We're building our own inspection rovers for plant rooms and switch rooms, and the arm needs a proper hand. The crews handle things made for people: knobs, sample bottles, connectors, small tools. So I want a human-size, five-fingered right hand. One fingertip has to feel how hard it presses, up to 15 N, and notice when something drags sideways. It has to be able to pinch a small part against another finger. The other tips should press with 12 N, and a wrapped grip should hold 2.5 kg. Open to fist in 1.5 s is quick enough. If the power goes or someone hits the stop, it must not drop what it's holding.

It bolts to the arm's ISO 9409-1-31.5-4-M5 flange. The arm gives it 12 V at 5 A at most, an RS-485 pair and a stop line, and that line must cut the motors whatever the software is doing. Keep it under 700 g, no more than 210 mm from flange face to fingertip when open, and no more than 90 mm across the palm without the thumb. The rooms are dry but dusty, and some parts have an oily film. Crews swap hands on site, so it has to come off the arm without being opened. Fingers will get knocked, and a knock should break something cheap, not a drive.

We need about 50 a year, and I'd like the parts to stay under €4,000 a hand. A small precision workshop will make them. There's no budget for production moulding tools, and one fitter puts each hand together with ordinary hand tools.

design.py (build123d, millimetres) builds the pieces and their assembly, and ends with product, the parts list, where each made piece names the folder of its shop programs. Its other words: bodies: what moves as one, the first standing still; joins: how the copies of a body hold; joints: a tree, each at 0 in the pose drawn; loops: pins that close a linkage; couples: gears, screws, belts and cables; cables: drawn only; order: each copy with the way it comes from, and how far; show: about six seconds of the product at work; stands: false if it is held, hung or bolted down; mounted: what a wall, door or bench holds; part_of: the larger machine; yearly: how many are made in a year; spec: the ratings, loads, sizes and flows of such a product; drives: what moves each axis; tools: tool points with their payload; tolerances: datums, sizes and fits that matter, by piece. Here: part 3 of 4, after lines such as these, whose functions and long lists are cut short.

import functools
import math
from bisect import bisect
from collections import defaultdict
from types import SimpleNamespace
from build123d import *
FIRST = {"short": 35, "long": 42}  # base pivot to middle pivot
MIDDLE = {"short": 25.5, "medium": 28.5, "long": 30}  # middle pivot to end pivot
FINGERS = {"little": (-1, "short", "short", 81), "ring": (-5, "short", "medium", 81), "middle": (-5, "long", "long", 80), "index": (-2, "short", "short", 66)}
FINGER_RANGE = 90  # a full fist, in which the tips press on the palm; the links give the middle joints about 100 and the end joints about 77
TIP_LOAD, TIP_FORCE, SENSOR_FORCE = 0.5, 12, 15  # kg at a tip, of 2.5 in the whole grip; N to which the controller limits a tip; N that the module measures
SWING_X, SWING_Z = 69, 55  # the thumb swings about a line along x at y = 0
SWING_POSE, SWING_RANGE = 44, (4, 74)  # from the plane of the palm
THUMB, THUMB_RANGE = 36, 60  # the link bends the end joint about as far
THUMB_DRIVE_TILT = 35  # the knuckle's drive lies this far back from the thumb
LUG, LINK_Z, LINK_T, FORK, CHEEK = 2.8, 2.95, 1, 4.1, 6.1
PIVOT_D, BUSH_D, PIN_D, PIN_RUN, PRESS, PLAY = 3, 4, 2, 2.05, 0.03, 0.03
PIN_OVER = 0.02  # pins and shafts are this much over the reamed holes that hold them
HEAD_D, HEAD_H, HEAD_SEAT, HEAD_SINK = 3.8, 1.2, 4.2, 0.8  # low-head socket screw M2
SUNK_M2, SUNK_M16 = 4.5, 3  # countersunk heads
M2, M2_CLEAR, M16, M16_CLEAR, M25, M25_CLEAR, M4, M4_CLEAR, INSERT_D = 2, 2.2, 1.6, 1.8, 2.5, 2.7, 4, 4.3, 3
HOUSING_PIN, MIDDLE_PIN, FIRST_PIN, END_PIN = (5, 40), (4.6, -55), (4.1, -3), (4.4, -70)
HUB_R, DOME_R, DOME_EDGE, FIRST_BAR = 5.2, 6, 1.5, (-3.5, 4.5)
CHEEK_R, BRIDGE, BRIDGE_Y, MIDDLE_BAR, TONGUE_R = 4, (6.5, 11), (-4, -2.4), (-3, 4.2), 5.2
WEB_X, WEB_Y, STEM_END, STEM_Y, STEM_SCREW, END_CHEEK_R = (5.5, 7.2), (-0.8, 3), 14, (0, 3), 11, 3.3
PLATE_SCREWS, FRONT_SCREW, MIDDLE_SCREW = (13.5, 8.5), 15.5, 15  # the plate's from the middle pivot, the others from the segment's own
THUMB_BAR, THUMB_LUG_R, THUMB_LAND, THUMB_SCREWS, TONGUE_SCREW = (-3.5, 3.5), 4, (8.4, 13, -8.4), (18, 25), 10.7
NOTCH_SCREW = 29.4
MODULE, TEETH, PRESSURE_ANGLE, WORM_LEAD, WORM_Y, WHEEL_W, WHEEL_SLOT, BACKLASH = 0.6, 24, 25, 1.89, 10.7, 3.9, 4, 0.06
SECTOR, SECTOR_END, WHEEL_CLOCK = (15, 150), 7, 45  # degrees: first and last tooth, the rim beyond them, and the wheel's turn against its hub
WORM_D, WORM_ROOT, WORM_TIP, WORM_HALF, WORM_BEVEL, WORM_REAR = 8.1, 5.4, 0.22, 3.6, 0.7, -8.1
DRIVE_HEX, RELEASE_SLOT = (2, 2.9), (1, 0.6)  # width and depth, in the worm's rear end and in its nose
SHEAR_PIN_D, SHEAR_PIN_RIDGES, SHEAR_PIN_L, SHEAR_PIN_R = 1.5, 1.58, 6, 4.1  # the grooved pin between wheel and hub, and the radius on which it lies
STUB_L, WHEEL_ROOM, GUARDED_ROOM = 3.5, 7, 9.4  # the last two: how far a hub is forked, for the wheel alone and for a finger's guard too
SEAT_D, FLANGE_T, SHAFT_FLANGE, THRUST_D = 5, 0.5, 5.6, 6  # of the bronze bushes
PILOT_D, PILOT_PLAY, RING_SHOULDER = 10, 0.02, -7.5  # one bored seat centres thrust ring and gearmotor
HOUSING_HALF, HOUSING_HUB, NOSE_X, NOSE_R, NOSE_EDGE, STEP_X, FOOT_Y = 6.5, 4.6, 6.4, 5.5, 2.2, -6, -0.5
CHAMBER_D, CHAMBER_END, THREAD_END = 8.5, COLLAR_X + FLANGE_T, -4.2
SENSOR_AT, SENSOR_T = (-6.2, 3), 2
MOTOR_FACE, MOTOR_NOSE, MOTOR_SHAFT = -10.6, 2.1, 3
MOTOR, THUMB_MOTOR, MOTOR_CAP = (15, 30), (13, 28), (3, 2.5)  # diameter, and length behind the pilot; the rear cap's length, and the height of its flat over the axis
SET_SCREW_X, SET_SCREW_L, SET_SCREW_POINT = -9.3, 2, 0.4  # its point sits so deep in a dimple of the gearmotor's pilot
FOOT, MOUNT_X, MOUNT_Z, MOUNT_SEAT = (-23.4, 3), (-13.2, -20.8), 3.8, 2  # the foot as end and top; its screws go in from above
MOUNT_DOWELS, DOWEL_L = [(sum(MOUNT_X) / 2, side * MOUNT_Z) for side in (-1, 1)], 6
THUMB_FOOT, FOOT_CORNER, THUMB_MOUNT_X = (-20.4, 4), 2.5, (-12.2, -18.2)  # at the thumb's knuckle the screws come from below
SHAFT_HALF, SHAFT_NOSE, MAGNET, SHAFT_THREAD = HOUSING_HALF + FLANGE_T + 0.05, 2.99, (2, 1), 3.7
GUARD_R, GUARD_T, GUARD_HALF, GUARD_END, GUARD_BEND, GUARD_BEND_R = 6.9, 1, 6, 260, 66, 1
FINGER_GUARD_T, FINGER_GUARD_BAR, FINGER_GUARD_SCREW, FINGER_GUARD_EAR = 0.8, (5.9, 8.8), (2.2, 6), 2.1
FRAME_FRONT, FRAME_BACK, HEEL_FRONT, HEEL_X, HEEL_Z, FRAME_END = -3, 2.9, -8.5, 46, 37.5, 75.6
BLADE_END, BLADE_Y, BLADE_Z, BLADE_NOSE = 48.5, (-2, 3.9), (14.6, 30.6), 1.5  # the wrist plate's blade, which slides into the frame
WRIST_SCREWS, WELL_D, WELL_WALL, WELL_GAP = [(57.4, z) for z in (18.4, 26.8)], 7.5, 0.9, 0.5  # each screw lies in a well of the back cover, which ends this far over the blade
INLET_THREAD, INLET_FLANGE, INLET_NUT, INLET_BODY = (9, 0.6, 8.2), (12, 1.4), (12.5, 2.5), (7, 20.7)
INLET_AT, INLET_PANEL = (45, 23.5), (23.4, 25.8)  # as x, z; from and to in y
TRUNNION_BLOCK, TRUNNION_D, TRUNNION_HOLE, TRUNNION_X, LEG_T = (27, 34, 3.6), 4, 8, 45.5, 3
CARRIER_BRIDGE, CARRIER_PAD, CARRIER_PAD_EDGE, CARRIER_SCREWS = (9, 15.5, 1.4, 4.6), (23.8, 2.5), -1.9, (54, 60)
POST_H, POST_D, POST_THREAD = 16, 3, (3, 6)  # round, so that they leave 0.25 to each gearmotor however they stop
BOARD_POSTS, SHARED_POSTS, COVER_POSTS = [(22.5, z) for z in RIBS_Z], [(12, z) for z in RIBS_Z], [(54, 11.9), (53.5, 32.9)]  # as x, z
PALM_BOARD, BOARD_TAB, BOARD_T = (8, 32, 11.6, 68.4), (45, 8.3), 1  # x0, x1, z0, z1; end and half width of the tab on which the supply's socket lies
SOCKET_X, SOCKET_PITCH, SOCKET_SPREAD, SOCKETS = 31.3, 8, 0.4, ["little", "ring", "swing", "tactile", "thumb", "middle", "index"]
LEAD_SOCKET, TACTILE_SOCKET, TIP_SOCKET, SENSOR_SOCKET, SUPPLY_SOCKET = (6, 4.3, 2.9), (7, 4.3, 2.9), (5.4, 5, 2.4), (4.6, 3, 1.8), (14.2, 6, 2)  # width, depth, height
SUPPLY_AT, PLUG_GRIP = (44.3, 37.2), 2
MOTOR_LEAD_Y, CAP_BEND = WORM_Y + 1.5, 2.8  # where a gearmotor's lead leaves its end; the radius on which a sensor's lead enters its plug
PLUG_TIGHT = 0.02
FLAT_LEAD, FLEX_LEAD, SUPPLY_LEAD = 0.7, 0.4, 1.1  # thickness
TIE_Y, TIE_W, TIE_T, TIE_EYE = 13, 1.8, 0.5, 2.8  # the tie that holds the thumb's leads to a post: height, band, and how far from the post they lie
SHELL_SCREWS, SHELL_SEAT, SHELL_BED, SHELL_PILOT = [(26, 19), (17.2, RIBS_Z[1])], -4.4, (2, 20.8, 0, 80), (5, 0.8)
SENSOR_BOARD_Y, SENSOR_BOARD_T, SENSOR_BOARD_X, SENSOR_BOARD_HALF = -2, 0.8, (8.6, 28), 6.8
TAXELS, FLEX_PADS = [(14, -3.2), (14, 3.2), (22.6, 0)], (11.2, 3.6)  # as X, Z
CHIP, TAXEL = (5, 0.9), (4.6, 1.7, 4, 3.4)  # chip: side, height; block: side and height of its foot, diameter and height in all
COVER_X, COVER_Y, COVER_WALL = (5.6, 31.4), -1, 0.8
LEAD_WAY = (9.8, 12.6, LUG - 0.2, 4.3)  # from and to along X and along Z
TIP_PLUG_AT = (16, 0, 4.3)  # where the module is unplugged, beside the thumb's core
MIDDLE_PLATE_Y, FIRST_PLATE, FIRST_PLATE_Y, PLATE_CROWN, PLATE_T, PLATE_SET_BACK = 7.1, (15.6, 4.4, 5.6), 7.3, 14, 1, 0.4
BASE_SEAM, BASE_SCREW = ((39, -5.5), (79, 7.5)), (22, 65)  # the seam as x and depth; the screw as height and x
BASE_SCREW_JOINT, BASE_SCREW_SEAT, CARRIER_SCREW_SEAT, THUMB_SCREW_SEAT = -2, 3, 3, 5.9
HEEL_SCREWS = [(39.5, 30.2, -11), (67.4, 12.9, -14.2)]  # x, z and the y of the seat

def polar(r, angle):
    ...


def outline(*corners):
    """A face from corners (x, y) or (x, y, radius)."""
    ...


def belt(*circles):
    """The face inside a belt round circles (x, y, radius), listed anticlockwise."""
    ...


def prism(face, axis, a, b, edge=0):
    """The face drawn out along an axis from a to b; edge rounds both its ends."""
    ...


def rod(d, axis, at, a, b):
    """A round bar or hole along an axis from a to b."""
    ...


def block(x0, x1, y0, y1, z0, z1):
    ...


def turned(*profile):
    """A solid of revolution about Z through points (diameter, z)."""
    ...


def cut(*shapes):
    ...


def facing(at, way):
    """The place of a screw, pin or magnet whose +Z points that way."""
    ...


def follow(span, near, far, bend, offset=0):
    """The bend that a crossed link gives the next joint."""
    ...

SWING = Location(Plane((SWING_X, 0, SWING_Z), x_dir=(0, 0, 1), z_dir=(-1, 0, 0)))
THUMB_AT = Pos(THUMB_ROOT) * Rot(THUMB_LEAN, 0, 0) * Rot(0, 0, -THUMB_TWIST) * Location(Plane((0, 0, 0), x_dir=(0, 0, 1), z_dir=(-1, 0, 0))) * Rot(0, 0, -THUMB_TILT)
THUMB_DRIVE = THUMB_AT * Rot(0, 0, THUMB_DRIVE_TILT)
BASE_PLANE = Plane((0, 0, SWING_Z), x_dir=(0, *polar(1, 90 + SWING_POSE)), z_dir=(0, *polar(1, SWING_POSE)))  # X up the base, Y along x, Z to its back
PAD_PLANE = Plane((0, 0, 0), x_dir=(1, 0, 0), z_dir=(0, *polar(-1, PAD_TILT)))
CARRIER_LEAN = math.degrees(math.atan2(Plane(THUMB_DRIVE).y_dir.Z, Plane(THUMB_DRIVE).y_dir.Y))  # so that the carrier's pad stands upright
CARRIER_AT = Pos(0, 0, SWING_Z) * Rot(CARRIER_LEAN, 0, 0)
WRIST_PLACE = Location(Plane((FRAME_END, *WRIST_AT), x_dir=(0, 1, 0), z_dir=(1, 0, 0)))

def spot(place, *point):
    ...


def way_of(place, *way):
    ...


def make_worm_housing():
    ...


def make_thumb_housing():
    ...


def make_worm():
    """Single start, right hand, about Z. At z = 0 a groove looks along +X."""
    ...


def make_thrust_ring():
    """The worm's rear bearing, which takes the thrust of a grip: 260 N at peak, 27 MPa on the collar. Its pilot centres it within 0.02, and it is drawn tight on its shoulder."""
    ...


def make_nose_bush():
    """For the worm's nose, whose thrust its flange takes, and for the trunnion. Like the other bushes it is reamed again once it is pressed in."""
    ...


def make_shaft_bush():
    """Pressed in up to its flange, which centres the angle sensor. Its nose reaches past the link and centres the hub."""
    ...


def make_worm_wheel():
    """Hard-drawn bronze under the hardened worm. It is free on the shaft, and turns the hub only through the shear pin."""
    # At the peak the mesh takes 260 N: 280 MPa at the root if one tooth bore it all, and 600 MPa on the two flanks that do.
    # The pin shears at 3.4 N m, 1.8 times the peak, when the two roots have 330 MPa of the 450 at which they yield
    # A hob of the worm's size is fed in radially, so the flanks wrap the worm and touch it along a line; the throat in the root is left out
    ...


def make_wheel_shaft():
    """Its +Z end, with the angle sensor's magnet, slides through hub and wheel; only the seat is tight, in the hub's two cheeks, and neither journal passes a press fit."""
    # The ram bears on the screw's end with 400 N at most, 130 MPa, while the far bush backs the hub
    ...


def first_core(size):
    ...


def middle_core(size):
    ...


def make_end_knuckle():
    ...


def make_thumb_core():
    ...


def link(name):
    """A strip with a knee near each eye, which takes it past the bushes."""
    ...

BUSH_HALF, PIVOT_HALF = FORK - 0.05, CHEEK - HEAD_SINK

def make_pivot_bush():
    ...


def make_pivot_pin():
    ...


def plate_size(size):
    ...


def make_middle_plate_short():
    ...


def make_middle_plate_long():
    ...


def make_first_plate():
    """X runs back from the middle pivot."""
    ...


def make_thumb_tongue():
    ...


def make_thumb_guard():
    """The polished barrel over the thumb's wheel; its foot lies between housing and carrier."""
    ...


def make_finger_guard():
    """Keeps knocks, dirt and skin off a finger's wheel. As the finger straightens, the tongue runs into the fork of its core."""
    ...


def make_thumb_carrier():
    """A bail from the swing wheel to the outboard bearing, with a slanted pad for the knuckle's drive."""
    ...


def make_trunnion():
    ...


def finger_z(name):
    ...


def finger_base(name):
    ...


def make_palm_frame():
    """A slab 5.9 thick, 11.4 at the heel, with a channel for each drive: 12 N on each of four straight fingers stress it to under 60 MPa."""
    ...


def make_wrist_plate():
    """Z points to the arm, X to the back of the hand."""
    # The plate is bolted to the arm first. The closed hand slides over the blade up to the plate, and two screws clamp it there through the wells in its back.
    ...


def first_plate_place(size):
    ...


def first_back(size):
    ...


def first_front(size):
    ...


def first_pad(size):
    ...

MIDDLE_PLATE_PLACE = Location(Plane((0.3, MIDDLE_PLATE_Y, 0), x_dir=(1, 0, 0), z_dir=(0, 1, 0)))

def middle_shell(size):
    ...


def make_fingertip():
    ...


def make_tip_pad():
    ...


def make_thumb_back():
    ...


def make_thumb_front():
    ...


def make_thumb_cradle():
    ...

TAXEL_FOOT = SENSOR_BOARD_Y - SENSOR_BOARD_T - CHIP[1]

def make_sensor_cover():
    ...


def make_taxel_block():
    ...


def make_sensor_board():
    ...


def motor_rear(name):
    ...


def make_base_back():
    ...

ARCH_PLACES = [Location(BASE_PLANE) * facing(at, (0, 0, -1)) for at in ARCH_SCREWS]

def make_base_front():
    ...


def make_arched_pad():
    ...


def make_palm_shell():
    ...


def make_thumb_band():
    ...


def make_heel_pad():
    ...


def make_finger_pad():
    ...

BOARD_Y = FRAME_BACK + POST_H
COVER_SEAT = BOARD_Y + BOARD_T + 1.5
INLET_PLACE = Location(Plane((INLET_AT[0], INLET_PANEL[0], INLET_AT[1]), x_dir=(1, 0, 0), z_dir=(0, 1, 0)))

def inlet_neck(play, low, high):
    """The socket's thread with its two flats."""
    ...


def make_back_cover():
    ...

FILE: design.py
@functools.cache
def make_palm_board():
    """Its X is the hand's x and its Y the hand's -z."""
    x0, x1, z0, z1 = PALM_BOARD
    end, (low, high) = BOARD_TAB[0], (SUPPLY_AT[1] + side * BOARD_TAB[1] for side in (-1, 1))
    with BuildPart() as part:
        with BuildSketch():
            add(outline((x0, -z0, 2), (x1, -z0, 0.5), (x1, -low, 1), (end, -low, 0.5), (end, -high, 0.5), (x1, -high, 1), (x1, -z1, 0.5), (x0, -z1, 2)))
            with Locations(*[(x, -z) for x, z in BOARD_POSTS + SHARED_POSTS]):
                Circle(M2_CLEAR / 2, mode=Mode.SUBTRACT)
        extrude(amount=BOARD_T)
    return part.part


# ================================================================ pieces that come in several lengths

def make_first_core_short():
    return first_core("short")


def make_first_core_long():
    return first_core("long")


def make_first_back_short():
    return first_back("short")


def make_first_back_long():
    return first_back("long")


def make_first_front_short():
    return first_front("short")


def make_first_front_long():
    return first_front("long")


def make_first_pad_short():
    return first_pad("short")


def make_first_pad_long():
    return first_pad("long")


def make_middle_core_short():
    return middle_core("short")


def make_middle_core_medium():
    return middle_core("medium")


def make_middle_core_long():
    return middle_core("long")


def make_middle_shell_short():
    return middle_shell("short")


def make_middle_shell_medium():
    return middle_shell("medium")


def make_middle_shell_long():
    return middle_shell("long")


def make_first_link_short():
    return link("First link short")


def make_first_link_long():
    return link("First link long")


def make_middle_link_short():
    return link("Middle link short")


def make_middle_link_medium():
    return link("Middle link medium")


def make_middle_link_long():
    return link("Middle link long")


def make_thumb_link():
    return link("Thumb link")


# ================================================================ bought parts

def screw(d, length, head, key, deep):
    """A socket screw; head is its profile as (diameter, z), from the shank up."""
    top = head[-1][1]
    with BuildPart() as part:
        add(turned((0, -length), (0.8 * d, -length), (d, 0.1 * d - length), *head, (0, top)))
        with BuildSketch(Plane.XY.offset(top)):
            RegularPolygon(key / 2, 6, major_radius=False)
        extrude(amount=-deep, mode=Mode.SUBTRACT)
    return part.part


@functools.cache
def low_screw(length):
    return screw(M2, length, [(M2, 0), (HEAD_D, 0), (HEAD_D, HEAD_H - 0.3), (HEAD_D - 0.6, HEAD_H)], 1.5, 0.9)


@functools.cache
def sunk_screw(d, head, length):
    return screw(d, length, [(d, (d - head) / 2), (head, 0)], 0.65 * d, 0.7)


@functools.cache
def cap_screw(length):
    return screw(M4, length, [(M4, 0), (7, 0), (7, 3.6), (6.3, 4)], 3, 2.2)


def cone_point(top):
    """Of the set screw, with its tip at the origin."""
    return turned((0, 0), (0.3, 0), (M16, (M16 - 0.3) / 2), (M16, top), (0, top))


@functools.cache
def set_screw():
    with BuildPart() as part:
        add(cone_point(SET_SCREW_L))
        with BuildSketch(Plane.XY.offset(SET_SCREW_L)):
            RegularPolygon(0.35, 6, major_radius=False)
        extrude(amount=-0.7, mode=Mode.SUBTRACT)
    return part.part


@functools.cache
def button_screw(length):
    return screw(M25, length, [(M25, 0), (4.7, 0), (4.7, 0.2), (4.2, 0.65), (3.2, 1.15), (1.9, 1.4)], 1.5, 0.9)


@functools.cache
def dowel(d, length):
    with BuildPart() as part:
        Cylinder(d / 2, length, align=(Align.CENTER, Align.CENTER, Align.MIN))
        chamfer(part.edges().filter_by(GeomType.CIRCLE), 0.2)
    return part.part


@functools.cache
def ring(bore, outside, z0, z1):
    with BuildPart() as part:
        add(turned((bore, z0), (outside, z0), (outside, z1), (bore, z1)))
    return part.part


SET_SCREW_PLACE = facing((SET_SCREW_POINT - PILOT_D / 2, 0, SET_SCREW_X), (-1, 0, 0))


def cap_socket(length):
    """The place of the angle sensor's plug, in the flat of a gearmotor's rear cap."""
    return Location(Plane((-MOTOR_CAP[1], 0, MOTOR_FACE - length + (MOTOR_CAP[0] + SENSOR_SOCKET[2]) / 2), x_dir=(-1, 0, 0), z_dir=(0, 0, -1)))


@functools.cache
def gearmotor(d, length):
    """On the worm's axis. The dimple in its pilot clocks it, with the cap's socket and the lead toward -X, the back of the hand."""
    rear, nose, pilot = MOTOR_FACE - length, MOTOR_FACE + MOTOR_NOSE, PILOT_D - PILOT_PLAY
    with BuildPart() as part:
        add(turned((0, rear), (d - 1, rear), (d, rear + 0.5), (d, MOTOR_FACE), (pilot, MOTOR_FACE), (pilot, nose - 0.2), (pilot - 0.4, nose), (0, nose)))
        cut(rod(MOTOR_SHAFT + 2 * PLAY, "Z", (0, 0), nose - 4, nose), SET_SCREW_PLACE * cone_point(SET_SCREW_L))
        cut(block(-d, -MOTOR_CAP[1], -d, d, rear, rear + MOTOR_CAP[0]), cap_socket(length) * plug_blade(SENSOR_SOCKET))
    return part.part


@functools.cache
def gearmotor_shaft():
    shoulder = WORM_REAR - 0.2
    with BuildPart() as part:
        add(rod(MOTOR_SHAFT, "Z", (0, 0), shoulder - 4, shoulder))
        with BuildSketch(Plane.XY.offset(shoulder)):
            RegularPolygon(DRIVE_HEX[0] / 2 - PLAY, 6, major_radius=False)
        extrude(amount=DRIVE_HEX[1])
    return part.part


SENSOR_REACH = math.hypot(*SENSOR_AT)


@functools.cache
def angle_sensor():
    with BuildPart() as part:
        with BuildSketch():
            add(belt((0, 0, 3.3), (SENSOR_REACH, 0, 2.3)))
        extrude(amount=SENSOR_T)
        cut(rod(M2_CLEAR, "Z", (SENSOR_REACH, 0), 0, SENSOR_T), rod(SHAFT_FLANGE + 0.05, "Z", (0, 0), 0, FLANGE_T + 0.4))
    return part.part


@functools.cache
def post():
    with BuildPart() as part:
        with BuildSketch():
            Circle(POST_D / 2)
        extrude(amount=POST_H)
        add(rod(M2, "Z", (0, 0), -POST_THREAD[0], 0))
        cut(rod(M2, "Z", (0, 0), POST_H - POST_THREAD[1], POST_H))
    return part.part


@functools.cache
def hall_chip():
    with BuildPart() as part:
        Box(CHIP[0], CHIP[0], CHIP[1], align=(Align.CENTER, Align.CENTER, Align.MIN))
    return part.part


@functools.cache
def potting():
    """Shuts the way of the tactile module's leads, and holds them."""
    (x0, x1, z0, z1), (x, z) = LEAD_WAY, FLEX_PADS
    with BuildPart() as part:
        add([block(x0, x1, COVER_Y + 0.1, STEM_Y[0] - 0.1, z0, z1), block(x0, x1, COVER_Y + 0.1, 1, LUG + 0.1, z1)])
        cut(prism(belt((x, z - FLEX_LEAD / 2, FLEX_LEAD / 2 + 0.1), (x, z + FLEX_LEAD / 2, FLEX_LEAD / 2 + 0.1)), "Y", -2, 2))
    return part.part


def plug_blade(size, tight=0):
    width, depth, height = size
    return block(0.8 - depth, 0, 0.6 - width / 2 - tight, width / 2 - 0.6 + tight, 0.4, height - 0.5) - block(-depth, 0, -0.5, 0.5, height - 0.9, height)


@functools.cache
def board_socket(size):
    """Its mouth is at X = 0; a rib keys the plug."""
    width, depth, height = size
    with BuildPart() as part:
        add(block(-depth, 0, -width / 2, width / 2, 0, height))
        cut(plug_blade(size))
    return part.part


@functools.cache
def board_plug(size):
    width, _, height = size
    with BuildPart() as part:
        add([plug_blade(size, PLUG_TIGHT), block(0, PLUG_GRIP, 0.4 - width / 2, width / 2 - 0.4, 0.1, height - 0.1)])
    return part.part

@functools.cache
def wrist_socket():
    """Its flange lies behind the panel, so it is wired before it goes in."""
    front = INLET_PANEL[1] - INLET_PANEL[0] + INLET_NUT[1]
    with BuildPart() as part:
        add([inlet_neck(0, 0, front), rod(INLET_FLANGE[0], "Z", (0, 0), -INLET_FLANGE[1], 0), rod(INLET_BODY[0], "Z", (0, 0), front - INLET_BODY[1], 0)])
        cut(rod(INLET_BODY[0], "Z", (0, 0), -0.5, front))
        with Locations((0, 0, -0.5)), PolarLocations(1.4, 5):
            Hole(0.35, 3)
    return part.part


@functools.cache
def socket_nut():
    d, high = INLET_NUT
    with BuildPart() as part:
        add(turned((INLET_THREAD[0], 0), (d, 0), (d, high - 0.8), (d - 1.6, high), (INLET_THREAD[0], high)))
        cut(block(-d, d, -0.6, 0.6, high - 1, high))
    return part.part


@functools.cache
def lead_tie():
    """Round a post, with the leads in its eye."""
    with BuildPart() as part:
        with BuildSketch():
            for grow, mode in ((TIE_T, Mode.ADD), (0, Mode.SUBTRACT)):
                add(belt((0, 0, POST_D / 2 + grow), (TIE_EYE, 0, 1.2 + grow)), mode=mode)
        extrude(amount=TIE_W / 2, both=True)
    return part.part


# ================================================================ where the pieces lie, and how they get there

PLACES, BODIES = defaultdict(list), defaultdict(list)
JOINS, JOINTS, LOOPS, COUPLES, DRIVES, TOOLS, LOADS = [], [], [], [], [], [], []
X, Y, Z, MINUS_X, MINUS_Y, MINUS_Z = (1, 0, 0), (0, 1, 0), (0, 0, 1), (-1, 0, 0), (0, -1, 0), (0, 0, -1)
WORLD = Location()
OPEN = {f"{name} base": -row[3] for name, row in FINGERS.items()}  # the fingers straight
WORM_AT = Location(Plane((0, WORM_Y, 0), x_dir=MINUS_Y, z_dir=X))
TIE_PLACE = Location(Plane((COVER_POSTS[-1][0], TIE_Y, COVER_POSTS[-1][1]), x_dir=Z, z_dir=Y))


def put(piece, body, place):
    """Places a copy on a body and gives its name."""
    PLACES[piece].append(place)
    BODIES[body].append(f"{piece}-{len(PLACES[piece])}")
    return BODIES[body][-1]


def bring(steps, copies, frame, way, travel=20):
    """A step of the assembly: from a way of the frame, along a list of moves in it, or laid down first."""
    if isinstance(way, list):
        steps.append({"put": copies, "path": [way_of(frame, *move) for move in way]})
    else:
        steps.append({"put": copies, **({"from": way_of(frame, *way), "travel": travel} if way else {})})


def fit(steps, piece, body, place, way=Z, travel=20, **joins):
    """Puts a copy in from a way of its own frame, and joins it: press=[copies]."""
    copy = put(piece, body, place)
    bring(steps, [copy], place, way, travel)
    JOINS.extend([copy, other, how] for how, others in joins.items() for other in others)
    return copy


def fit_group(steps, name, inner, frame, way, travel=40):
    steps.append({"group": name, "steps": inner})
    bring(steps, ["@" + name], frame, way, travel)


def hinge(name, on, moves, frame, at=(0, 0), way=MINUS_Z, **more):
    JOINTS.append({"name": name, "type": "hinge", "on": on, "moves": moves, "at": spot(frame, *at, 0), "axis": way_of(frame, *way), **more})


def grips(copy, frame, at, newtons):
    TOOLS.append({"on": copy, "at": spot(frame, *at), "payload_kg": TIP_LOAD})
    LOADS.append({"on": copy, "at": spot(frame, *at), "way": way_of(frame, *Y), "newtons": newtons})


# Rated and peak torque at the joint, through the planetary gear's 64:1 at 73 % and the worm's 24:1 at 29 % (friction 0.1): 325 times the motor's 4.3 and 5.8 mN m, or 3.1 and 4.3
# The windings have 4.1 mN m/A and 2.9 ohm, the thumb's 4.2 ohm. At the peak they carry 1.5 and 1.1 A on 4.3 and 4.6 V, for which the PWM drivers draw 0.56 and 0.45 A from 12 V
# Through its links a straight finger has a lever of 135 to 151 mm, so it presses with 9 N or more, and 12 N at the peak; the thumb's 79 mm give 12 and 17 N
RATINGS = {"Gearmotor": (1.4, 1.9), "Thumb gearmotor": (1, 1.4)}
MOTORS = {"Gearmotor": MOTOR, "Thumb gearmotor": THUMB_MOTOR}
SPEED = 90  # degrees a second with the payload: 23 000 turns a minute and 0.63 A at a finger, of the 28 000 that the motors make unloaded


def worm_drive(name, on, frame, bend, piece="Worm housing"):
    """The housing with its bushes, and the worm between nose bush and thrust ring."""
    steps, rotor, axis = [], f"{name} worm", frame * WORM_AT
    turning = axis * Rot(0, 0, -TEETH * bend)
    housing = fit(steps, piece, on, frame, None)
    fit(steps, "Nose bush", on, axis * Pos(0, 0, CHAMBER_END), MINUS_Z, 32, press=[housing])
    worm = fit(steps, "Worm", rotor, turning, MINUS_Z, 32)
    fit(steps, "Thrust ring", on, axis, MINUS_Z, 22, glue=[housing])  # tight on its shoulder, with threadlocker
    for side in (0, 180):
        fit(steps, "Shaft bush", on, frame * Rot(side, 0, 0) * Pos(0, 0, -HOUSING_HALF), MINUS_Z, 8, press=[housing])
    hinge(rotor, on, rotor, frame, (0, WORM_Y), X)
    return SimpleNamespace(name=name, on=on, frame=frame, bend=bend, steps=steps, housing=housing, worm=worm, axis=axis, turning=turning)


def wheeled(drive, piece, moves, place):
    """A hub with the worm wheel pinned into its fork, while a plug gauge holds their bores in line."""
    steps, frame = [], drive.frame * Rot(0, 0, -drive.bend)
    hub = fit(steps, piece, moves, place, None)
    wheel = put("Worm wheel", moves, frame * Rot(0, 0, WHEEL_CLOCK))
    bring(steps, [wheel], frame, MINUS_X)
    fit(steps, "Shear pin", moves, frame * Pos(SHEAR_PIN_R, 0, -SHEAR_PIN_L / 2), MINUS_Z, press=[hub, wheel])
    return SimpleNamespace(moves=moves, frame=frame, steps=steps, hub=hub, wheel=wheel)


def mesh(drive, out, joint, turns, sensor_side=-1, **more):
    """Brings the wheel into mesh between the bushes, then shaft and angle sensor."""
    steps, on, flip = drive.steps, drive.on, Rot(180 * (sensor_side < 0), 0, 0)
    fit_group(steps, f"{drive.name} hub", out.steps, drive.frame, MINUS_Y)
    frame = out.frame * flip
    shaft = fit(steps, "Wheel shaft", out.moves, frame, MINUS_Z, press=[out.hub])
    fit(steps, "Screw M2x3", out.moves, frame * facing((0, 0, -SHAFT_HALF), MINUS_Z))
    fit(steps, "Shaft magnet", out.moves, frame * Pos(0, 0, SHAFT_HALF - MAGNET[1]), glue=[shaft])
    sensor = drive.frame * Location(Plane((0, 0, sensor_side * HOUSING_HALF), x_dir=(*SENSOR_AT, 0), z_dir=(0, 0, sensor_side)))
    fit(steps, "Angle sensor", on, sensor)
    fit(steps, "Screw M2x4", on, sensor * Pos(SENSOR_REACH, 0, SENSOR_T))
    hinge(joint, on, out.moves, drive.frame, range=turns, **more)
    COUPLES.append({"follows": f"{drive.name} worm", "drive": joint, "ratio": -TEETH, "between": [drive.worm, out.wheel]})
    drive.joint = joint


def fit_motor(steps, drive, piece):
    """It is laid in at a slant behind the housing and pushed home unturned; then the set screw, and the angle sensor's plug. The worm holds the joint without a brake."""
    motor = [put(piece, drive.on, drive.axis), put(f"{piece} shaft", f"{drive.name} worm", drive.turning)]
    bring(steps, motor, drive.frame, [(-DRIVE_HEX[1] - 0.2, 0, 0), (-MOTOR_NOSE - 0.4, MOTOR_NOSE + 0.4, 0), (0, 30, 0)])
    fit(steps, "Set screw M1.6x2", drive.on, drive.axis * SET_SCREW_PLACE)
    fit(steps, "Sensor plug", drive.on, drive.axis * cap_socket(MOTORS[piece][1]), X, 6, press=motor[:1])
    DRIVES.append({"joint": drive.joint, "by": motor, "rated": RATINGS[piece][0], "peak": RATINGS[piece][1], "speed": SPEED, "brake": False})


def fit_drive(steps, drive, way):
    """A drive slides into its channel of the frame; dowels and screws follow from the back of the hand."""
    fit_group(steps, drive.name, drive.steps, WORLD, way, 80)
    for x, z in MOUNT_DOWELS:  # pressed flush; they are tight in the foot and slide in the frame
        fit(steps, "Dowel 2x6", drive.on, drive.frame * facing((x, FOOT[1] - DOWEL_L, z), Y), travel=25, press=[drive.housing])
    for x in MOUNT_X:
        for side in (-1, 1):
            fit(steps, "Screw M2x5", drive.on, drive.frame * facing((x, MOUNT_SEAT, side * MOUNT_Z), Y), travel=25)


def fit_links(steps, name, piece, near, far):
    """A link each side of the lug; near and far as (body, frame, pin)."""
    a, b = (Vector(spot(frame, *polar(*pin), 0)) for _, frame, pin in (near, far))
    place = Location(Plane(a, x_dir=b - a, z_dir=way_of(near[1], *Z)))
    for k, (side, z) in enumerate(((Z, LINK_Z), (MINUS_Z, -LINK_Z - LINK_T)), 1):
        fit(steps, piece, f"{name} {k}", place * Pos(0, 0, z), X if near[2] == HOUSING_PIN else side, 12)
        hinge(f"{name} {k}", near[0], f"{name} {k}", near[1], polar(*near[2]))
        LOOPS.append({"between": [f"{name} {k}", far[0]], "at": tuple(b), "axis": way_of(near[1], *MINUS_Z)})


def fit_link_stubs(drive):
    for side in (Z, MINUS_Z):  # pressed flush with the housing
        fit(drive.steps, "Dowel 2x3.5", drive.on, drive.frame * facing((*polar(*HOUSING_PIN), side[2] * (HOUSING_HALF - STUB_L)), side), press=[drive.housing])


def fit_pivot(steps, name, on, moves, frame, fork, pin):
    """The pivot pin with a screw at each end, and the pin that takes the links."""
    fit(steps, "Pivot pin", moves, frame, press=[fork])
    for side in (Z, MINUS_Z):
        fit(steps, "Screw M2x4", moves, frame * facing((0, 0, side[2] * PIVOT_HALF), side))
    fit(steps, "Dowel 2x12", moves, frame * Pos(*polar(*pin), -6), press=[fork])
    hinge(name, on, moves, frame)


def finger(name):
    _, long, size, bend = FINGERS[name]
    first, middle, end = (f"{name} {part}" for part in ("first", "middle", "end"))
    base = finger_base(name)
    second = follow(FIRST[long], HOUSING_PIN, MIDDLE_PIN, bend)
    a = base * Rot(0, 0, -bend)
    b = a * Pos(FIRST[long], 0) * Rot(0, 0, -second)
    c = b * Pos(MIDDLE[size], 0) * Rot(0, 0, -follow(MIDDLE[size], FIRST_PIN, END_PIN, second))
    drive = worm_drive(name, "palm", base, bend)
    steps = drive.steps
    out = wheeled(drive, f"First core {long}", first, a)
    fit(out.steps, "Pivot bush", first, a * Pos(FIRST[long], 0), press=[out.hub])
    fit(out.steps, "Dowel 2x8", first, a * Pos(FIRST[long], 0) * Pos(*polar(*FIRST_PIN), -4), press=[out.hub])
    fit_links(steps, f"{name} first link", f"First link {long}", ("palm", base, HOUSING_PIN), (middle, b, MIDDLE_PIN))
    fit_link_stubs(drive)
    mesh(drive, out, f"{name} base", [-bend, FINGER_RANGE - bend])
    fit(steps, "Finger guard", "palm", base, X, 12)
    for side in (Z, MINUS_Z):
        fit(steps, "Sunk screw M1.6x3", "palm", base * facing((*FINGER_GUARD_SCREW, side[2] * (HOUSING_HALF + FINGER_GUARD_T)), side))

    # The rubber pads lie on a contact adhesive, and peel off the screws under them
    front = fit(steps, f"First front {long}", first, a, MINUS_Y)
    fit(steps, "Screw M2x6", first, a * facing((FRONT_SCREW, FIRST_BAR[0] - 2, 0), MINUS_Y), travel=12)
    fit(steps, f"First pad {long}", first, a, MINUS_Y, 8, glue=[front])
    fit_links(steps, f"{name} middle link", f"Middle link {size}", (first, a * Pos(FIRST[long], 0), FIRST_PIN), (end, c, END_PIN))
    inner = []
    core = fit(inner, f"Middle core {size}", middle, b, None)
    fit(inner, "Pivot bush", middle, b * Pos(MIDDLE[size], 0), press=[core])
    fit_group(steps, middle, inner, b, (1, -0.3, 0))
    fit_pivot(steps, middle, first, middle, b, core, MIDDLE_PIN)
    shell = fit(steps, f"Middle shell {size}", middle, b, X, 36)
    fit(steps, "Screw M2x6", middle, b * facing((MIDDLE_SCREW, MIDDLE_BAR[0] - 2, 0), MINUS_Y), travel=12)
    fit(steps, f"Middle plate {plate_size(size)}", middle, b * MIDDLE_PLATE_PLACE, glue=[shell])
    fit(steps, f"First back {long}", first, a, Y)
    fit(steps, "First plate", first, a * first_plate_place(long))
    for along in PLATE_SCREWS:
        fit(steps, "Sunk screw M1.6x6", first, a * facing((FIRST[long] - along, FIRST_PLATE_Y + PLATE_T, 0), Y))

    fit_pivot(steps, end, middle, end, c, fit(steps, "End knuckle", end, c, X), END_PIN)
    tip = fit(steps, "Fingertip", end, c, X, 14)
    fit(steps, "Screw M2x6", end, c * facing((STEM_SCREW, STEM_Y[0] - 3, 0), MINUS_Y), travel=10)
    fit(steps, "Tip pad", end, c, MINUS_Y, 5, glue=[tip])
    grips(tip, c, (18, -6, 0), TIP_FORCE)
    return drive


def thumb_tip(steps, frame):
    """The board is reflowed with its chips and tested; then the module is built in its cradle, and the cradle goes on the end knuckle."""
    on, soldered, inner = "thumb end", [], []
    places = [frame * Location(Plane((x, TAXEL_FOOT, z), x_dir=X, z_dir=MINUS_Y)) for x, z in TAXELS]
    board = fit(soldered, "Sensor board", on, frame * Location(Plane((0, SENSOR_BOARD_Y, 0), x_dir=X, z_dir=MINUS_Y)), None)
    chips = [fit(soldered, "Hall chip", on, at * Pos(0, 0, -CHIP[1]), solder=[board]) for at in places]
    cradle = fit(inner, "Thumb cradle", on, frame, None)
    fit_group(inner, "sensor board", soldered, frame, MINUS_Y, 20)
    JOINS.append([board, cradle, "glue"])
    for at, chip in zip(places, chips):
        taxel = fit(inner, "Taxel block", on, at, glue=[chip])
        fit(inner, "Taxel magnet", on, at * Pos(0, 0, TAXEL[3] - MAGNET[1]), glue=[taxel])
    resin = put("Potting", on, frame)
    inner.append({"put": [resin], "in_place": "poured"})
    JOINS.append([resin, cradle, "glue"])
    cover = fit(inner, "Sensor cover", on, frame, MINUS_Y, glue=[cradle])
    fit_group(steps, "thumb tip", inner, frame, X)
    fit(steps, "Screw M2x3", on, frame * facing((STEM_SCREW, STEM_Y[1] + 1, 0), Y))
    grips(cover, frame, (18, -9, 0), SENSOR_FORCE)


def thumb():
    a, c = THUMB_AT, THUMB_AT * Pos(THUMB, 0)
    drive = worm_drive("thumb", "thumb base", THUMB_DRIVE, THUMB_DRIVE_TILT, "Thumb housing")
    steps, first = drive.steps, "thumb first"
    out = wheeled(drive, "Thumb core", first, a)
    fit_links(steps, "thumb link", "Thumb link", ("thumb base", THUMB_DRIVE, HOUSING_PIN), ("thumb end", c, END_PIN))
    fit_link_stubs(drive)
    mesh(drive, out, "thumb knuckle", [0, THUMB_RANGE], 1, after=OPEN)
    fit_motor(steps, drive, "Thumb gearmotor")
    fit(steps, "Pivot bush", first, c, press=[out.hub])
    fit(steps, "Sunk screw M1.6x4", first, a * facing((NOTCH_SCREW, THUMB_BAR[0], 0), MINUS_Y))
    fit_pivot(steps, "thumb end", first, "thumb end", c, fit(steps, "End knuckle", "thumb end", c, X), END_PIN)
    thumb_tip(steps, c)
    inner = []
    front = fit(inner, "Thumb front", first, a, None)
    for x in THUMB_SCREWS:
        fit(inner, "Insert", first, a * facing((x, THUMB_BAR[0], 0), Y), press=[front])
    plug_place = a * Pos(TIP_PLUG_AT)
    tip_socket = fit(inner, "Tip socket", first, plug_place, Y, glue=[front])
    fit_group(steps, "thumb front", inner, a, MINUS_Y)
    fit(steps, "Tip plug", first, plug_place, [(5, 0, 0), (0, 20, 0)], press=[tip_socket])
    fit(steps, "Thumb back", first, a, Y)
    for x in THUMB_SCREWS:
        fit(steps, "Screw M2x12", first, a * facing((x, THUMB_SCREW_SEAT, 0), Y))
    tongue = a * Location(Plane((0, THUMB_LAND[2], 0), x_dir=X, z_dir=MINUS_Y))
    fit(steps, "Thumb tongue", first, tongue)
    fit(steps, "Sunk screw M1.6x4", first, tongue * Pos(TONGUE_SCREW, 0, PLATE_T))
    fit(steps, "Thumb guard", "thumb base", THUMB_DRIVE, MINUS_X)
    return drive


def thumb_base(steps):
    """The swing drive with its carrier goes on the frame, the thumb on the carrier, and the shells round both."""
    on, at = "thumb base", Location(BASE_PLANE)
    drive = worm_drive("swing", "palm", SWING, CARRIER_LEAN)
    out = wheeled(drive, "Thumb carrier", on, CARRIER_AT)
    mesh(drive, out, "thumb swing", [SWING_RANGE[0] - SWING_POSE, SWING_RANGE[1] - SWING_POSE])
    fit(drive.steps, "Nose bush", on, facing((TRUNNION_X, 0, SWING_Z), X), MINUS_Z, 8, press=[out.hub])
    fit_drive(steps, drive, [(3.5, 0, 0), (0, 40, 0)])
    fit_motor(steps, drive, "Thumb gearmotor")
    knuckle, under = thumb(), FOOT_Y - GUARD_T - CARRIER_PAD[1]
    fit_group(steps, "thumb", knuckle.steps, THUMB_DRIVE, (1, 0.03, 0), 50)
    for x in THUMB_MOUNT_X:
        fit(steps, "Dowel 2x6", on, THUMB_DRIVE * facing((x, under + DOWEL_L, 0), MINUS_Y), travel=12, press=[out.hub])
        fit(steps, "Screw M2x8", on, THUMB_DRIVE * facing((x, under, MOUNT_Z), MINUS_Y), travel=12)
    fit(steps, "Base back", on, WORLD, way_of(at, *Z), 40)
    for x in CARRIER_SCREWS:
        fit(steps, "Screw M2x6", on, CARRIER_AT * facing((x, CARRIER_BRIDGE[3] + CARRIER_SCREW_SEAT, sum(CARRIER_BRIDGE[:2]) / 2), Y))
    inner = []
    front = fit(inner, "Base front", on, WORLD, None)
    fit(inner, "Insert", on, at * Pos(*BASE_SCREW, BASE_SCREW_JOINT), press=[front])
    for place in ARCH_PLACES:
        fit(inner, "Insert", on, place, press=[front])
    fit(inner, "Arched pad", on, WORLD, way_of(at, *MINUS_Z), glue=[front])
    for place in ARCH_PLACES:
        fit(inner, "Screw M2x3", on, place)
    fit_group(steps, "base front", inner, at, [(0, 0, -5), (22, 0, -30)])
    fit(steps, "Screw M2x8", on, at * Pos(*BASE_SCREW, BASE_SCREW_SEAT))


def socket_z(name):
    """The tactile lead's wider socket lies in the middle."""
    k = SOCKETS.index(name) - SOCKETS.index("tactile")
    return sum(PALM_BOARD[2:]) / 2 + SOCKET_PITCH * k + SOCKET_SPREAD * ((k > 0) - (k < 0))


def hand():
    on, steps = "palm", []
    frame = fit(steps, "Palm frame", on, WORLD, None)
    fit(steps, "Trunnion", on, facing((0, 0, SWING_Z), X), press=[frame])
    thumb_base(steps)
    band = fit(steps, "Thumb band", on, WORLD, [(-1, -3, 0), (-2, -6, -0.5), (-25, -25, -15)])
    shell = fit(steps, "Palm shell", on, WORLD, MINUS_Y, 40, glue=[band])
    for x, z in SHELL_SCREWS:
        fit(steps, "Sunk screw M2x6", on, facing((x, SHELL_SEAT, z), MINUS_Y))
    for (x, z, y), piece in zip(HEEL_SCREWS, ("Screw M2x12", "Button screw M2.5x12")):
        fit(steps, piece, on, facing((x, y, z), MINUS_Y), travel=14)
    fit(steps, "Finger pad", on, WORLD, tuple(PAD_PLANE.z_dir), 30, glue=[shell])
    fit(steps, "Heel pad", on, WORLD, [(0, -3, -0.5), (0, -30, -10)], glue=[shell])
    drives = [finger(name) for name in FINGERS]
    for drive in drives:
        fit_drive(steps, drive, MINUS_X)
    # The posts go in while there is room to grip them, and the gearmotors between them
    posts = [fit(steps, "Post", on, Location(Plane((x, FRAME_BACK, z), x_dir=X, z_dir=Y))) for x, z in BOARD_POSTS + SHARED_POSTS + COVER_POSTS]
    for drive in drives:
        fit_motor(steps, drive, "Gearmotor")
    tie = put("Lead tie", on, TIE_PLACE)
    steps.append({"put": [tie], "in_place": "tied"})
    JOINS.append([tie, posts[-1], "tie"])
    inner = []
    board = fit(inner, "Palm board", on, Location(Plane((0, BOARD_Y, 0), x_dir=X, z_dir=Y)), None)
    # The tactile lead has a plug of five poles, which fits no motor's socket
    sockets = [("Tactile" if name == "tactile" else "Lead", Location(Plane((SOCKET_X, BOARD_Y + BOARD_T, socket_z(name)), x_dir=X, z_dir=Y))) for name in SOCKETS]
    sockets = [(kind, at, fit(inner, f"{kind} socket", on, at, solder=[board])) for kind, at in sockets]
    supply_place = Location(Plane((SUPPLY_AT[0], BOARD_Y + BOARD_T, SUPPLY_AT[1]), x_dir=X, z_dir=Y))
    supply = fit(inner, "Supply socket", on, supply_place, solder=[board])
    fit_group(steps, "palm board", inner, WORLD, Y)
    for x, z in BOARD_POSTS:
        fit(steps, "Screw M2x4", on, facing((x, BOARD_Y + BOARD_T, z), Y))
    for kind, at, socket_copy in sockets:
        fit(steps, f"{kind} plug", on, at, [(4, 0, 0), (0, 0, 10)], press=[socket_copy])
    # The wired socket goes into the cover, the cover is held beside the hand on its lead, and the supply is plugged in from above
    inner = []
    fit(inner, "Back cover", on, WORLD, None)
    fit(inner, "Wrist socket", on, INLET_PLACE, MINUS_Z, 30)
    fit(inner, "Socket nut", on, INLET_PLACE * Pos(0, 0, INLET_PANEL[1] - INLET_PANEL[0]))
    steps.append({"group": "back cover", "steps": inner})
    fit(steps, "Supply plug", on, supply_place, [(6, 0, 0), (0, 0, 10)], press=[supply])
    bring(steps, ["@back cover"], WORLD, Y, 40)
    for x, z in SHARED_POSTS + COVER_POSTS:
        fit(steps, "Screw M2x6", on, facing((x, COVER_SEAT, z), Y))
    fit(steps, "Wrist plate", on, WRIST_PLACE, travel=36)
    for x, z in WRIST_SCREWS:
        fit(steps, "Cap screw M4x12", on, facing((x, BLADE_Y[1], z), Y), travel=40)
    return steps


BODIES["palm"] = []
ORDER = hand()


# Sensors and motors come with their leads, and every lead ends in a keyed plug
def lead(d, *through):
    """Points as (body, frame, point, direction)."""
    return {"d": d, "finish": "black rubber", "through": [[on, spot(frame, *at), way_of(frame, *Vector(way).normalized())] for on, frame, at, way in through]}


def side_by_side(cable):
    """The thumb tip's supply pair and its I2C pair."""
    aside, points = Vector(way_of(THUMB_AT, *Z)), []
    for on, at, way in cable["through"]:
        aside = (aside - Vector(way) * aside.dot(Vector(way))).normalized()
        points.append([[on, tuple(Vector(at) + aside * side * cable["d"] / 2), way] for side in (-1, 1)])
    return [{**cable, "through": list(pair)} for pair in zip(*points)]


def at_plug(name):
    return "palm", WORLD, (SOCKET_X + PLUG_GRIP, BOARD_Y + BOARD_T + LEAD_SOCKET[2] / 2, socket_z(name)), MINUS_X


def over_cap(on, frame, side, motor):
    """The last two points of an angle sensor's lead: over the gearmotor's rear cap and down into the plug."""
    x, y = MOTOR_FACE - motor[1] + MOTOR_CAP[0] / 2, WORM_Y + MOTOR_CAP[1] + PLUG_GRIP
    return (on, frame, (x, y + CAP_BEND, CAP_BEND * side), (0, 0, -side)), (on, frame, (x, y, 0), MINUS_Y)


def sensor_lead(on, frame, side, motor):
    """Along the edge of the housing's foot, and up round the gearmotor behind the posts."""
    rear, out = MOTOR_FACE - motor[1], motor[0] / 2 + 0.7
    return lead(FLAT_LEAD, (on, frame, (-8.2, 4.1, 7.2 * side), MINUS_X), (on, frame, (-15, 4.7, 6.6 * side), MINUS_X), (on, frame, (rear + 10, 4.9, (out - 1.8) * side), MINUS_X),
                (on, frame, (rear + 3.6, WORM_Y, out * side), (-0.45, 1, 0)), *over_cap(on, frame, side, motor))


def finger_leads(name):
    rear, z = motor_rear(name), finger_z(name)
    # Those of ring and middle finger pass the board's tab
    turn = {"little": (43, 16.6, 12.6), "ring": (40, 16.6, 26.4), "middle": (39.6, 16.6, 51), "index": (42, 16.6, 65.2)}[name]
    return [lead(FLAT_LEAD, ("palm", WORLD, (rear, MOTOR_LEAD_Y, z), X), ("palm", WORLD, turn, (0, 9, socket_z(name) - z)), at_plug(name)), sensor_lead("palm", finger_base(name), -1, MOTOR)]


def thumb_leads():
    """Each lead has a bight at each joint that it crosses: in the thumb for the 3.5 that the end joint draws, beside the knuckle's housing for its 6,
    and under the board's tab for the swing's 15. The plugs feel none of it, and all keep clear of the wrist screws' wells."""
    base, first, tip = ("thumb base", THUMB_DRIVE), ("thumb first", THUMB_AT), ("thumb end", THUMB_AT * Pos(THUMB, 0))
    palm, rear, (x, y, z) = ("palm", WORLD), MOTOR_FACE - THUMB_MOTOR[1], TIP_PLUG_AT
    eye = lambda aside: ("palm", TIE_PLACE, (TIE_EYE, aside, 0), Z)
    return [
        lead(FLAT_LEAD, (*palm, (SWING_X, MOTOR_LEAD_Y, SWING_Z + rear), MINUS_Z), (*palm, (66, 13.8, 13.3), (-1, 0.7, 0)), (*palm, (63.6, 19, 18), (0, 0.4, 1)), (*palm, (63.2, 21, 31), (-0.1, 0.1, 1)),
             (*palm, (56, 22.4, 37.2), MINUS_X), (*palm, (46, 22.7, 33.4), (-1, 0, -0.3)), (*palm, (38.4, 22.5, 31.8), (-1, -0.15, -0.1)), at_plug("swing")),
        lead(FLAT_LEAD, (*palm, (SWING_X + 7.5, 5.2, 48.4), Y), (*palm, (SWING_X + 6.6, 15.2, 47), (-0.5, 0.7, -0.4)), (*palm, (SWING_X + 4.8, 16.8, 38), MINUS_Z), (*palm, (SWING_X + 6.1, 16.8, 21.8), MINUS_Z),
             *over_cap("palm", SWING, -1, THUMB_MOTOR)),
        sensor_lead(*base, 1, THUMB_MOTOR),
        lead(FLAT_LEAD, (*base, (rear, MOTOR_LEAD_Y, 0), MINUS_X), ("thumb base", WORLD, (55.4, -1.8, 41.6), (-0.6, 0.6, -0.5)), (*palm, (49.8, 4.2, 35), (-0.5, 0.3, -0.8)), (*palm, (44, 5.4, 30.4), (-1, 0.2, 0)),
             (*palm, (40.4, 6.6, 33.6), (0, 0.3, 1)), (*palm, (44, 8, 36.6), (1, 0.2, 0)), (*palm, (50.6, 9, 35.6), X), eye(0.5), (*palm, (53.6, 18.6, 38.4), (-0.3, 0.8, 0.6)),
             (*palm, (46.6, 22.7, 43), (-1, 0, 0.3)), (*palm, (39, 22.4, 46), (-1, -0.2, 0.5)), at_plug("thumb")),
        *side_by_side(lead(FLEX_LEAD, (*tip, (FLEX_PADS[0], SENSOR_BOARD_Y, FLEX_PADS[1]), Y), (*tip, (11.1, 1.4, 3.6), Y), (*tip, (8.8, 3.7, 3.6), MINUS_X), (*tip, (2.5, 3.8, 3.5), MINUS_X), (*first, (THUMB - 3, 4.4, 3.6), MINUS_X),
                           (*first, (27.4, 4.7, 4.2), (-1, 0, 0.1)), (*first, (25.2, 2, 4.7), (0.3, -1, 0.1)), (*first, (26.6, -1.9, 4.9), MINUS_Y), (*first, (24.2, -4.2, 4.9), MINUS_X),
                           (*first, (21, -1.8, 5.3), (-0.5, 1, 0.1)), (*first, (x + PLUG_GRIP, y, z + TIP_SOCKET[2] / 2), MINUS_X))),
        *side_by_side(lead(FLEX_LEAD, (*first, (x - TIP_SOCKET[1], y, z + TIP_SOCKET[2] / 2), MINUS_X), (*first, (6, 4.6, 7.2), (-0.7, 0.7, 0.1)), (*base, (3.2, 5, 7.4), (-0.7, 0.7, 0)), (*base, (-2.6, 7.6, 7.4), (-1, 0.4, 0)),
                           (*base, (-5, 12.4, 7.4), Y), (*base, (-8.4, 17, 7.4), MINUS_X), (*base, (-11.8, 13.6, 7.4), MINUS_Y), (*base, (-15.6, 10.6, 7.4), MINUS_X), (*base, (-32, 12.4, 8.6), (-1, 0.05, 0)),
                           ("thumb base", WORLD, (52, 3.2, 42.6), (-0.2, 0.4, -1)), (*palm, (50.2, 6.2, 34), (-0.3, 0.2, -0.9)), (*palm, (44, 7.4, 29), MINUS_X), (*palm, (38.6, 8.8, 33.4), (0, 0.2, 1)),
                           (*palm, (43.6, 10, 37.4), (1, 0.1, 0)), (*palm, (50.2, 10.2, 35.8), (1, 0, -0.1)), eye(-0.5), (*palm, (52.2, 19.4, 38.6), (-0.3, 0.8, 0.4)), (*palm, (46.6, 22.7, 40), MINUS_X),
                           (*palm, (38.4, 22.5, 40), (-1, -0.15, 0)), at_plug("tactile"))),
    ]


INLET_TAIL = INLET_PANEL[1] - INLET_PANEL[0] + INLET_NUT[1] - INLET_BODY[1]
# The supply's lead has a loop, so that the cover lifts 50 and is held aside while the plug on top of the board is unlatched
SUPPLY_LOOP = [((45, 4.9, 22.4), (0, -1, -1)), ((45, 3.75, 19.6), MINUS_Z), ((43.4, 4.6, 12), (-0.2, 0.3, -1)), ((42.8, 10.4, 6.6), (0, 1, 0)), ((45, 16.4, 12), (0.6, 0.1, 1)),
               ((50.2, 13.6, 21), (0.2, -0.4, 1)), ((50.4, 12.2, 31.6), (0, 0.1, 1)), ((50.4, 16.6, 36.4), (0, 1, 0.3)), ((49.2, 19.7, 37), (-1, 1, 0.1))]
CABLES = [*(cable for name in FINGERS for cable in finger_leads(name)), *thumb_leads(),
          lead(SUPPLY_LEAD, ("palm", INLET_PLACE, (0, 0, INLET_TAIL), MINUS_Z), *[("palm", WORLD, at, way) for at, way in SUPPLY_LOOP],
               ("palm", WORLD, (SUPPLY_AT[0] + PLUG_GRIP, BOARD_Y + BOARD_T + SUPPLY_SOCKET[2] / 2, SUPPLY_AT[1]), MINUS_X))]

if __name__ == "__main__":
    assembly = Compound(children=[
        *[place * piece for piece in [make_palm_frame()] for place in PLACES["Palm frame"]],  # Palm frame
        *[place * piece for piece in [make_trunnion()] for place in PLACES["Trunnion"]],  # Trunnion
        *[place * piece for piece in [make_worm_housing()] for place in PLACES["Worm housing"]],  # Worm housing
        *[place * piece for piece in [make_thumb_housing()] for place in PLACES["Thumb housing"]],  # Thumb housing
        *[place * piece for piece in [make_nose_bush()] for place in PLACES["Nose bush"]],  # Nose bush
        *[place * piece for piece in [make_worm()] for place in PLACES["Worm"]],  # Worm
        *[place * piece for piece in [make_thrust_ring()] for place in PLACES["Thrust ring"]],  # Thrust ring
        *[place * piece for piece in [make_shaft_bush()] for place in PLACES["Shaft bush"]],  # Shaft bush
        *[place * piece for piece in [gearmotor(*MOTOR)] for place in PLACES["Gearmotor"]],  # Gearmotor
        *[place * piece for piece in [gearmotor_shaft()] for place in PLACES["Gearmotor shaft"]],  # Gearmotor shaft
        *[place * piece for piece in [gearmotor(*THUMB_MOTOR)] for place in PLACES["Thumb gearmotor"]],  # Thumb gearmotor
        *[place * piece for piece in [gearmotor_shaft()] for place in PLACES["Thumb gearmotor shaft"]],  # Thumb gearmotor shaft
        *[place * piece for piece in [low_screw(5)] for place in PLACES["Screw M2x5"]],  # Screw M2x5
        *[place * piece for piece in [make_thumb_carrier()] for place in PLACES["Thumb carrier"]],  # Thumb carrier
        *[place * piece for piece in [make_worm_wheel()] for place in PLACES["Worm wheel"]],  # Worm wheel
        *[place * piece for piece in [dowel(SHEAR_PIN_RIDGES, SHEAR_PIN_L)] for place in PLACES["Shear pin"]],  # Shear pin
        *[place * piece for piece in [set_screw()] for place in PLACES["Set screw M1.6x2"]],  # Set screw M1.6x2
        *[place * piece for piece in [board_plug(SENSOR_SOCKET)] for place in PLACES["Sensor plug"]],  # Sensor plug
        *[place * piece for piece in [make_finger_guard()] for place in PLACES["Finger guard"]],  # Finger guard
        *[place * piece for piece in [sunk_screw(M16, SUNK_M16, 3)] for place in PLACES["Sunk screw M1.6x3"]],  # Sunk screw M1.6x3
        *[place * piece for piece in [make_wheel_shaft()] for place in PLACES["Wheel shaft"]],  # Wheel shaft
        *[place * piece for piece in [low_screw(4)] for place in PLACES["Screw M2x4"]],  # Screw M2x4
        *[place * piece for piece in [dowel(*MAGNET)] for place in PLACES["Shaft magnet"]],  # Shaft magnet
        *[place * piece for piece in [angle_sensor()] for place in PLACES["Angle sensor"]],  # Angle sensor
        *[place * piece for piece in [dowel(PIN_D, DOWEL_L)] for place in PLACES["Dowel 2x6"]],  # Dowel 2x6
        *[place * piece for piece in [make_thumb_core()] for place in PLACES["Thumb core"]],  # Thumb core
        *[place * piece for piece in [make_thumb_link()] for place in PLACES["Thumb link"]],  # Thumb link

        *[place * piece for piece in [dowel(PIN_D + PIN_OVER, STUB_L)] for place in PLACES["Dowel 2x3.5"]],  # Dowel 2x3.5
        *[place * piece for piece in [make_pivot_bush()] for place in PLACES["Pivot bush"]],  # Pivot bush
        *[place * piece for piece in [make_end_knuckle()] for place in PLACES["End knuckle"]],  # End knuckle
        *[place * piece for piece in [make_pivot_pin()] for place in PLACES["Pivot pin"]],  # Pivot pin
        *[place * piece for piece in [dowel(PIN_D + PIN_OVER, 12)] for place in PLACES["Dowel 2x12"]],  # Dowel 2x12
        *[place * piece for piece in [make_thumb_cradle()] for place in PLACES["Thumb cradle"]],  # Thumb cradle
        *[place * piece for piece in [make_sensor_board()] for place in PLACES["Sensor board"]],  # Sensor board
        *[place * piece for piece in [hall_chip()] for place in PLACES["Hall chip"]],  # Hall chip
        *[place * piece for piece in [make_taxel_block()] for place in PLACES["Taxel block"]],  # Taxel block
        *[place * piece for piece in [dowel(*MAGNET)] for place in PLACES["Taxel magnet"]],  # Taxel magnet
        *[place * piece for piece in [potting()] for place in PLACES["Potting"]],  # Potting
        *[place * piece for piece in [make_sensor_cover()] for place in PLACES["Sensor cover"]],  # Sensor cover
        *[place * piece for piece in [low_screw(3)] for place in PLACES["Screw M2x3"]],  # Screw M2x3
        *[place * piece for piece in [make_thumb_front()] for place in PLACES["Thumb front"]],  # Thumb front
        *[place * piece for piece in [ring(M2, INSERT_D, -3, 0)] for place in PLACES["Insert"]],  # Insert
        *[place * piece for piece in [make_thumb_back()] for place in PLACES["Thumb back"]],  # Thumb back
        *[place * piece for piece in [low_screw(12)] for place in PLACES["Screw M2x12"]],  # Screw M2x12
        *[place * piece for piece in [make_thumb_tongue()] for place in PLACES["Thumb tongue"]],  # Thumb tongue
        *[place * piece for piece in [sunk_screw(M16, SUNK_M16, 4)] for place in PLACES["Sunk screw M1.6x4"]],  # Sunk screw M1.6x4
        *[place * piece for piece in [make_thumb_guard()] for place in PLACES["Thumb guard"]],  # Thumb guard
        *[place * piece for piece in [make_base_back()] for place in PLACES["Base back"]],  # Base back
        *[place * piece for piece in [low_screw(6)] for place in PLACES["Screw M2x6"]],  # Screw M2x6
        *[place * piece for piece in [make_base_front()] for place in PLACES["Base front"]],  # Base front
        *[place * piece for piece in [make_arched_pad()] for place in PLACES["Arched pad"]],  # Arched pad
        *[place * piece for piece in [low_screw(8)] for place in PLACES["Screw M2x8"]],  # Screw M2x8
        *[place * piece for piece in [make_wrist_plate()] for place in PLACES["Wrist plate"]],  # Wrist plate
        *[place * piece for piece in [cap_screw(12)] for place in PLACES["Cap screw M4x12"]],  # Cap screw M4x12
        *[place * piece for piece in [wrist_socket()] for place in PLACES["Wrist socket"]],  # Wrist socket
        *[place * piece for piece in [socket_nut()] for place in PLACES["Socket nut"]],  # Socket nut
        *[place * piece for piece in [make_thumb_band()] for place in PLACES["Thumb band"]],  # Thumb band
        *[place * piece for piece in [make_palm_shell()] for place in PLACES["Palm shell"]],  # Palm shell
        *[place * piece for piece in [make_first_core_short()] for place in PLACES["First core short"]],  # First core short
        *[place * piece for piece in [dowel(PIN_D + PIN_OVER, 8)] for place in PLACES["Dowel 2x8"]],  # Dowel 2x8
        *[place * piece for piece in [make_first_link_short()] for place in PLACES["First link short"]],  # First link short
        *[place * piece for piece in [make_first_front_short()] for place in PLACES["First front short"]],  # First front short
        *[place * piece for piece in [make_first_pad_short()] for place in PLACES["First pad short"]],  # First pad short
        *[place * piece for piece in [make_middle_link_short()] for place in PLACES["Middle link short"]],  # Middle link short
        *[place * piece for piece in [make_middle_core_short()] for place in PLACES["Middle core short"]],  # Middle core short
        *[place * piece for piece in [make_middle_shell_short()] for place in PLACES["Middle shell short"]],  # Middle shell short
        *[place * piece for piece in [make_middle_plate_short()] for place in PLACES["Middle plate short"]],  # Middle plate short
        *[place * piece for piece in [make_first_back_short()] for place in PLACES["First back short"]],  # First back short
        *[place * piece for piece in [make_first_plate()] for place in PLACES["First plate"]],  # First plate
        *[place * piece for piece in [sunk_screw(M16, SUNK_M16, 6)] for place in PLACES["Sunk screw M1.6x6"]],  # Sunk screw M1.6x6
        *[place * piece for piece in [make_fingertip()] for place in PLACES["Fingertip"]],  # Fingertip
        *[place * piece for piece in [make_tip_pad()] for place in PLACES["Tip pad"]],  # Tip pad
        *[place * piece for piece in [sunk_screw(M2, SUNK_M2, 6)] for place in PLACES["Sunk screw M2x6"]],  # Sunk screw M2x6
        *[place * piece for piece in [make_middle_link_medium()] for place in PLACES["Middle link medium"]],  # Middle link medium
        *[place * piece for piece in [make_middle_core_medium()] for place in PLACES["Middle core medium"]],  # Middle core medium
        *[place * piece for piece in [make_middle_shell_medium()] for place in PLACES["Middle shell medium"]],  # Middle shell medium
        *[place * piece for piece in [make_middle_plate_long()] for place in PLACES["Middle plate long"]],  # Middle plate long
        *[place * piece for piece in [make_first_core_long()] for place in PLACES["First core long"]],  # First core long
        *[place * piece for piece in [make_first_link_long()] for place in PLACES["First link long"]],  # First link long
        *[place * piece for piece in [make_first_front_long()] for place in PLACES["First front long"]],  # First front long
        *[place * piece for piece in [make_first_pad_long()] for place in PLACES["First pad long"]],  # First pad long
        *[place * piece for piece in [make_middle_link_long()] for place in PLACES["Middle link long"]],  # Middle link long
        *[place * piece for piece in [make_middle_core_long()] for place in PLACES["Middle core long"]],  # Middle core long
        *[place * piece for piece in [make_middle_shell_long()] for place in PLACES["Middle shell long"]],  # Middle shell long
        *[place * piece for piece in [make_first_back_long()] for place in PLACES["First back long"]],  # First back long
        *[place * piece for piece in [make_finger_pad()] for place in PLACES["Finger pad"]],  # Finger pad
        *[place * piece for piece in [make_heel_pad()] for place in PLACES["Heel pad"]],  # Heel pad
        *[place * piece for piece in [button_screw(12)] for place in PLACES["Button screw M2.5x12"]],  # Button screw M2.5x12
        *[place * piece for piece in [post()] for place in PLACES["Post"]],  # Post
        *[place * piece for piece in [make_palm_board()] for place in PLACES["Palm board"]],  # Palm board
        *[place * piece for piece in [board_socket(LEAD_SOCKET)] for place in PLACES["Lead socket"]],  # Lead socket
        *[place * piece for piece in [board_socket(TACTILE_SOCKET)] for place in PLACES["Tactile socket"]],  # Tactile socket
        *[place * piece for piece in [board_socket(TIP_SOCKET)] for place in PLACES["Tip socket"]],  # Tip socket
        *[place * piece for piece in [board_socket(SUPPLY_SOCKET)] for place in PLACES["Supply socket"]],  # Supply socket
        *[place * piece for piece in [board_plug(LEAD_SOCKET)] for place in PLACES["Lead plug"]],  # Lead plug
        *[place * piece for piece in [board_plug(TACTILE_SOCKET)] for place in PLACES["Tactile plug"]],  # Tactile plug
        *[place * piece for piece in [board_plug(TIP_SOCKET)] for place in PLACES["Tip plug"]],  # Tip plug
        *[place * piece for piece in [lead_tie()] for place in PLACES["Lead tie"]],  # Lead tie
        *[place * piece for piece in [board_plug(SUPPLY_SOCKET)] for place in PLACES["Supply plug"]],  # Supply plug
        *[place * piece for piece in [make_back_cover()] for place in PLACES["Back cover"]],  # Back cover
    ])
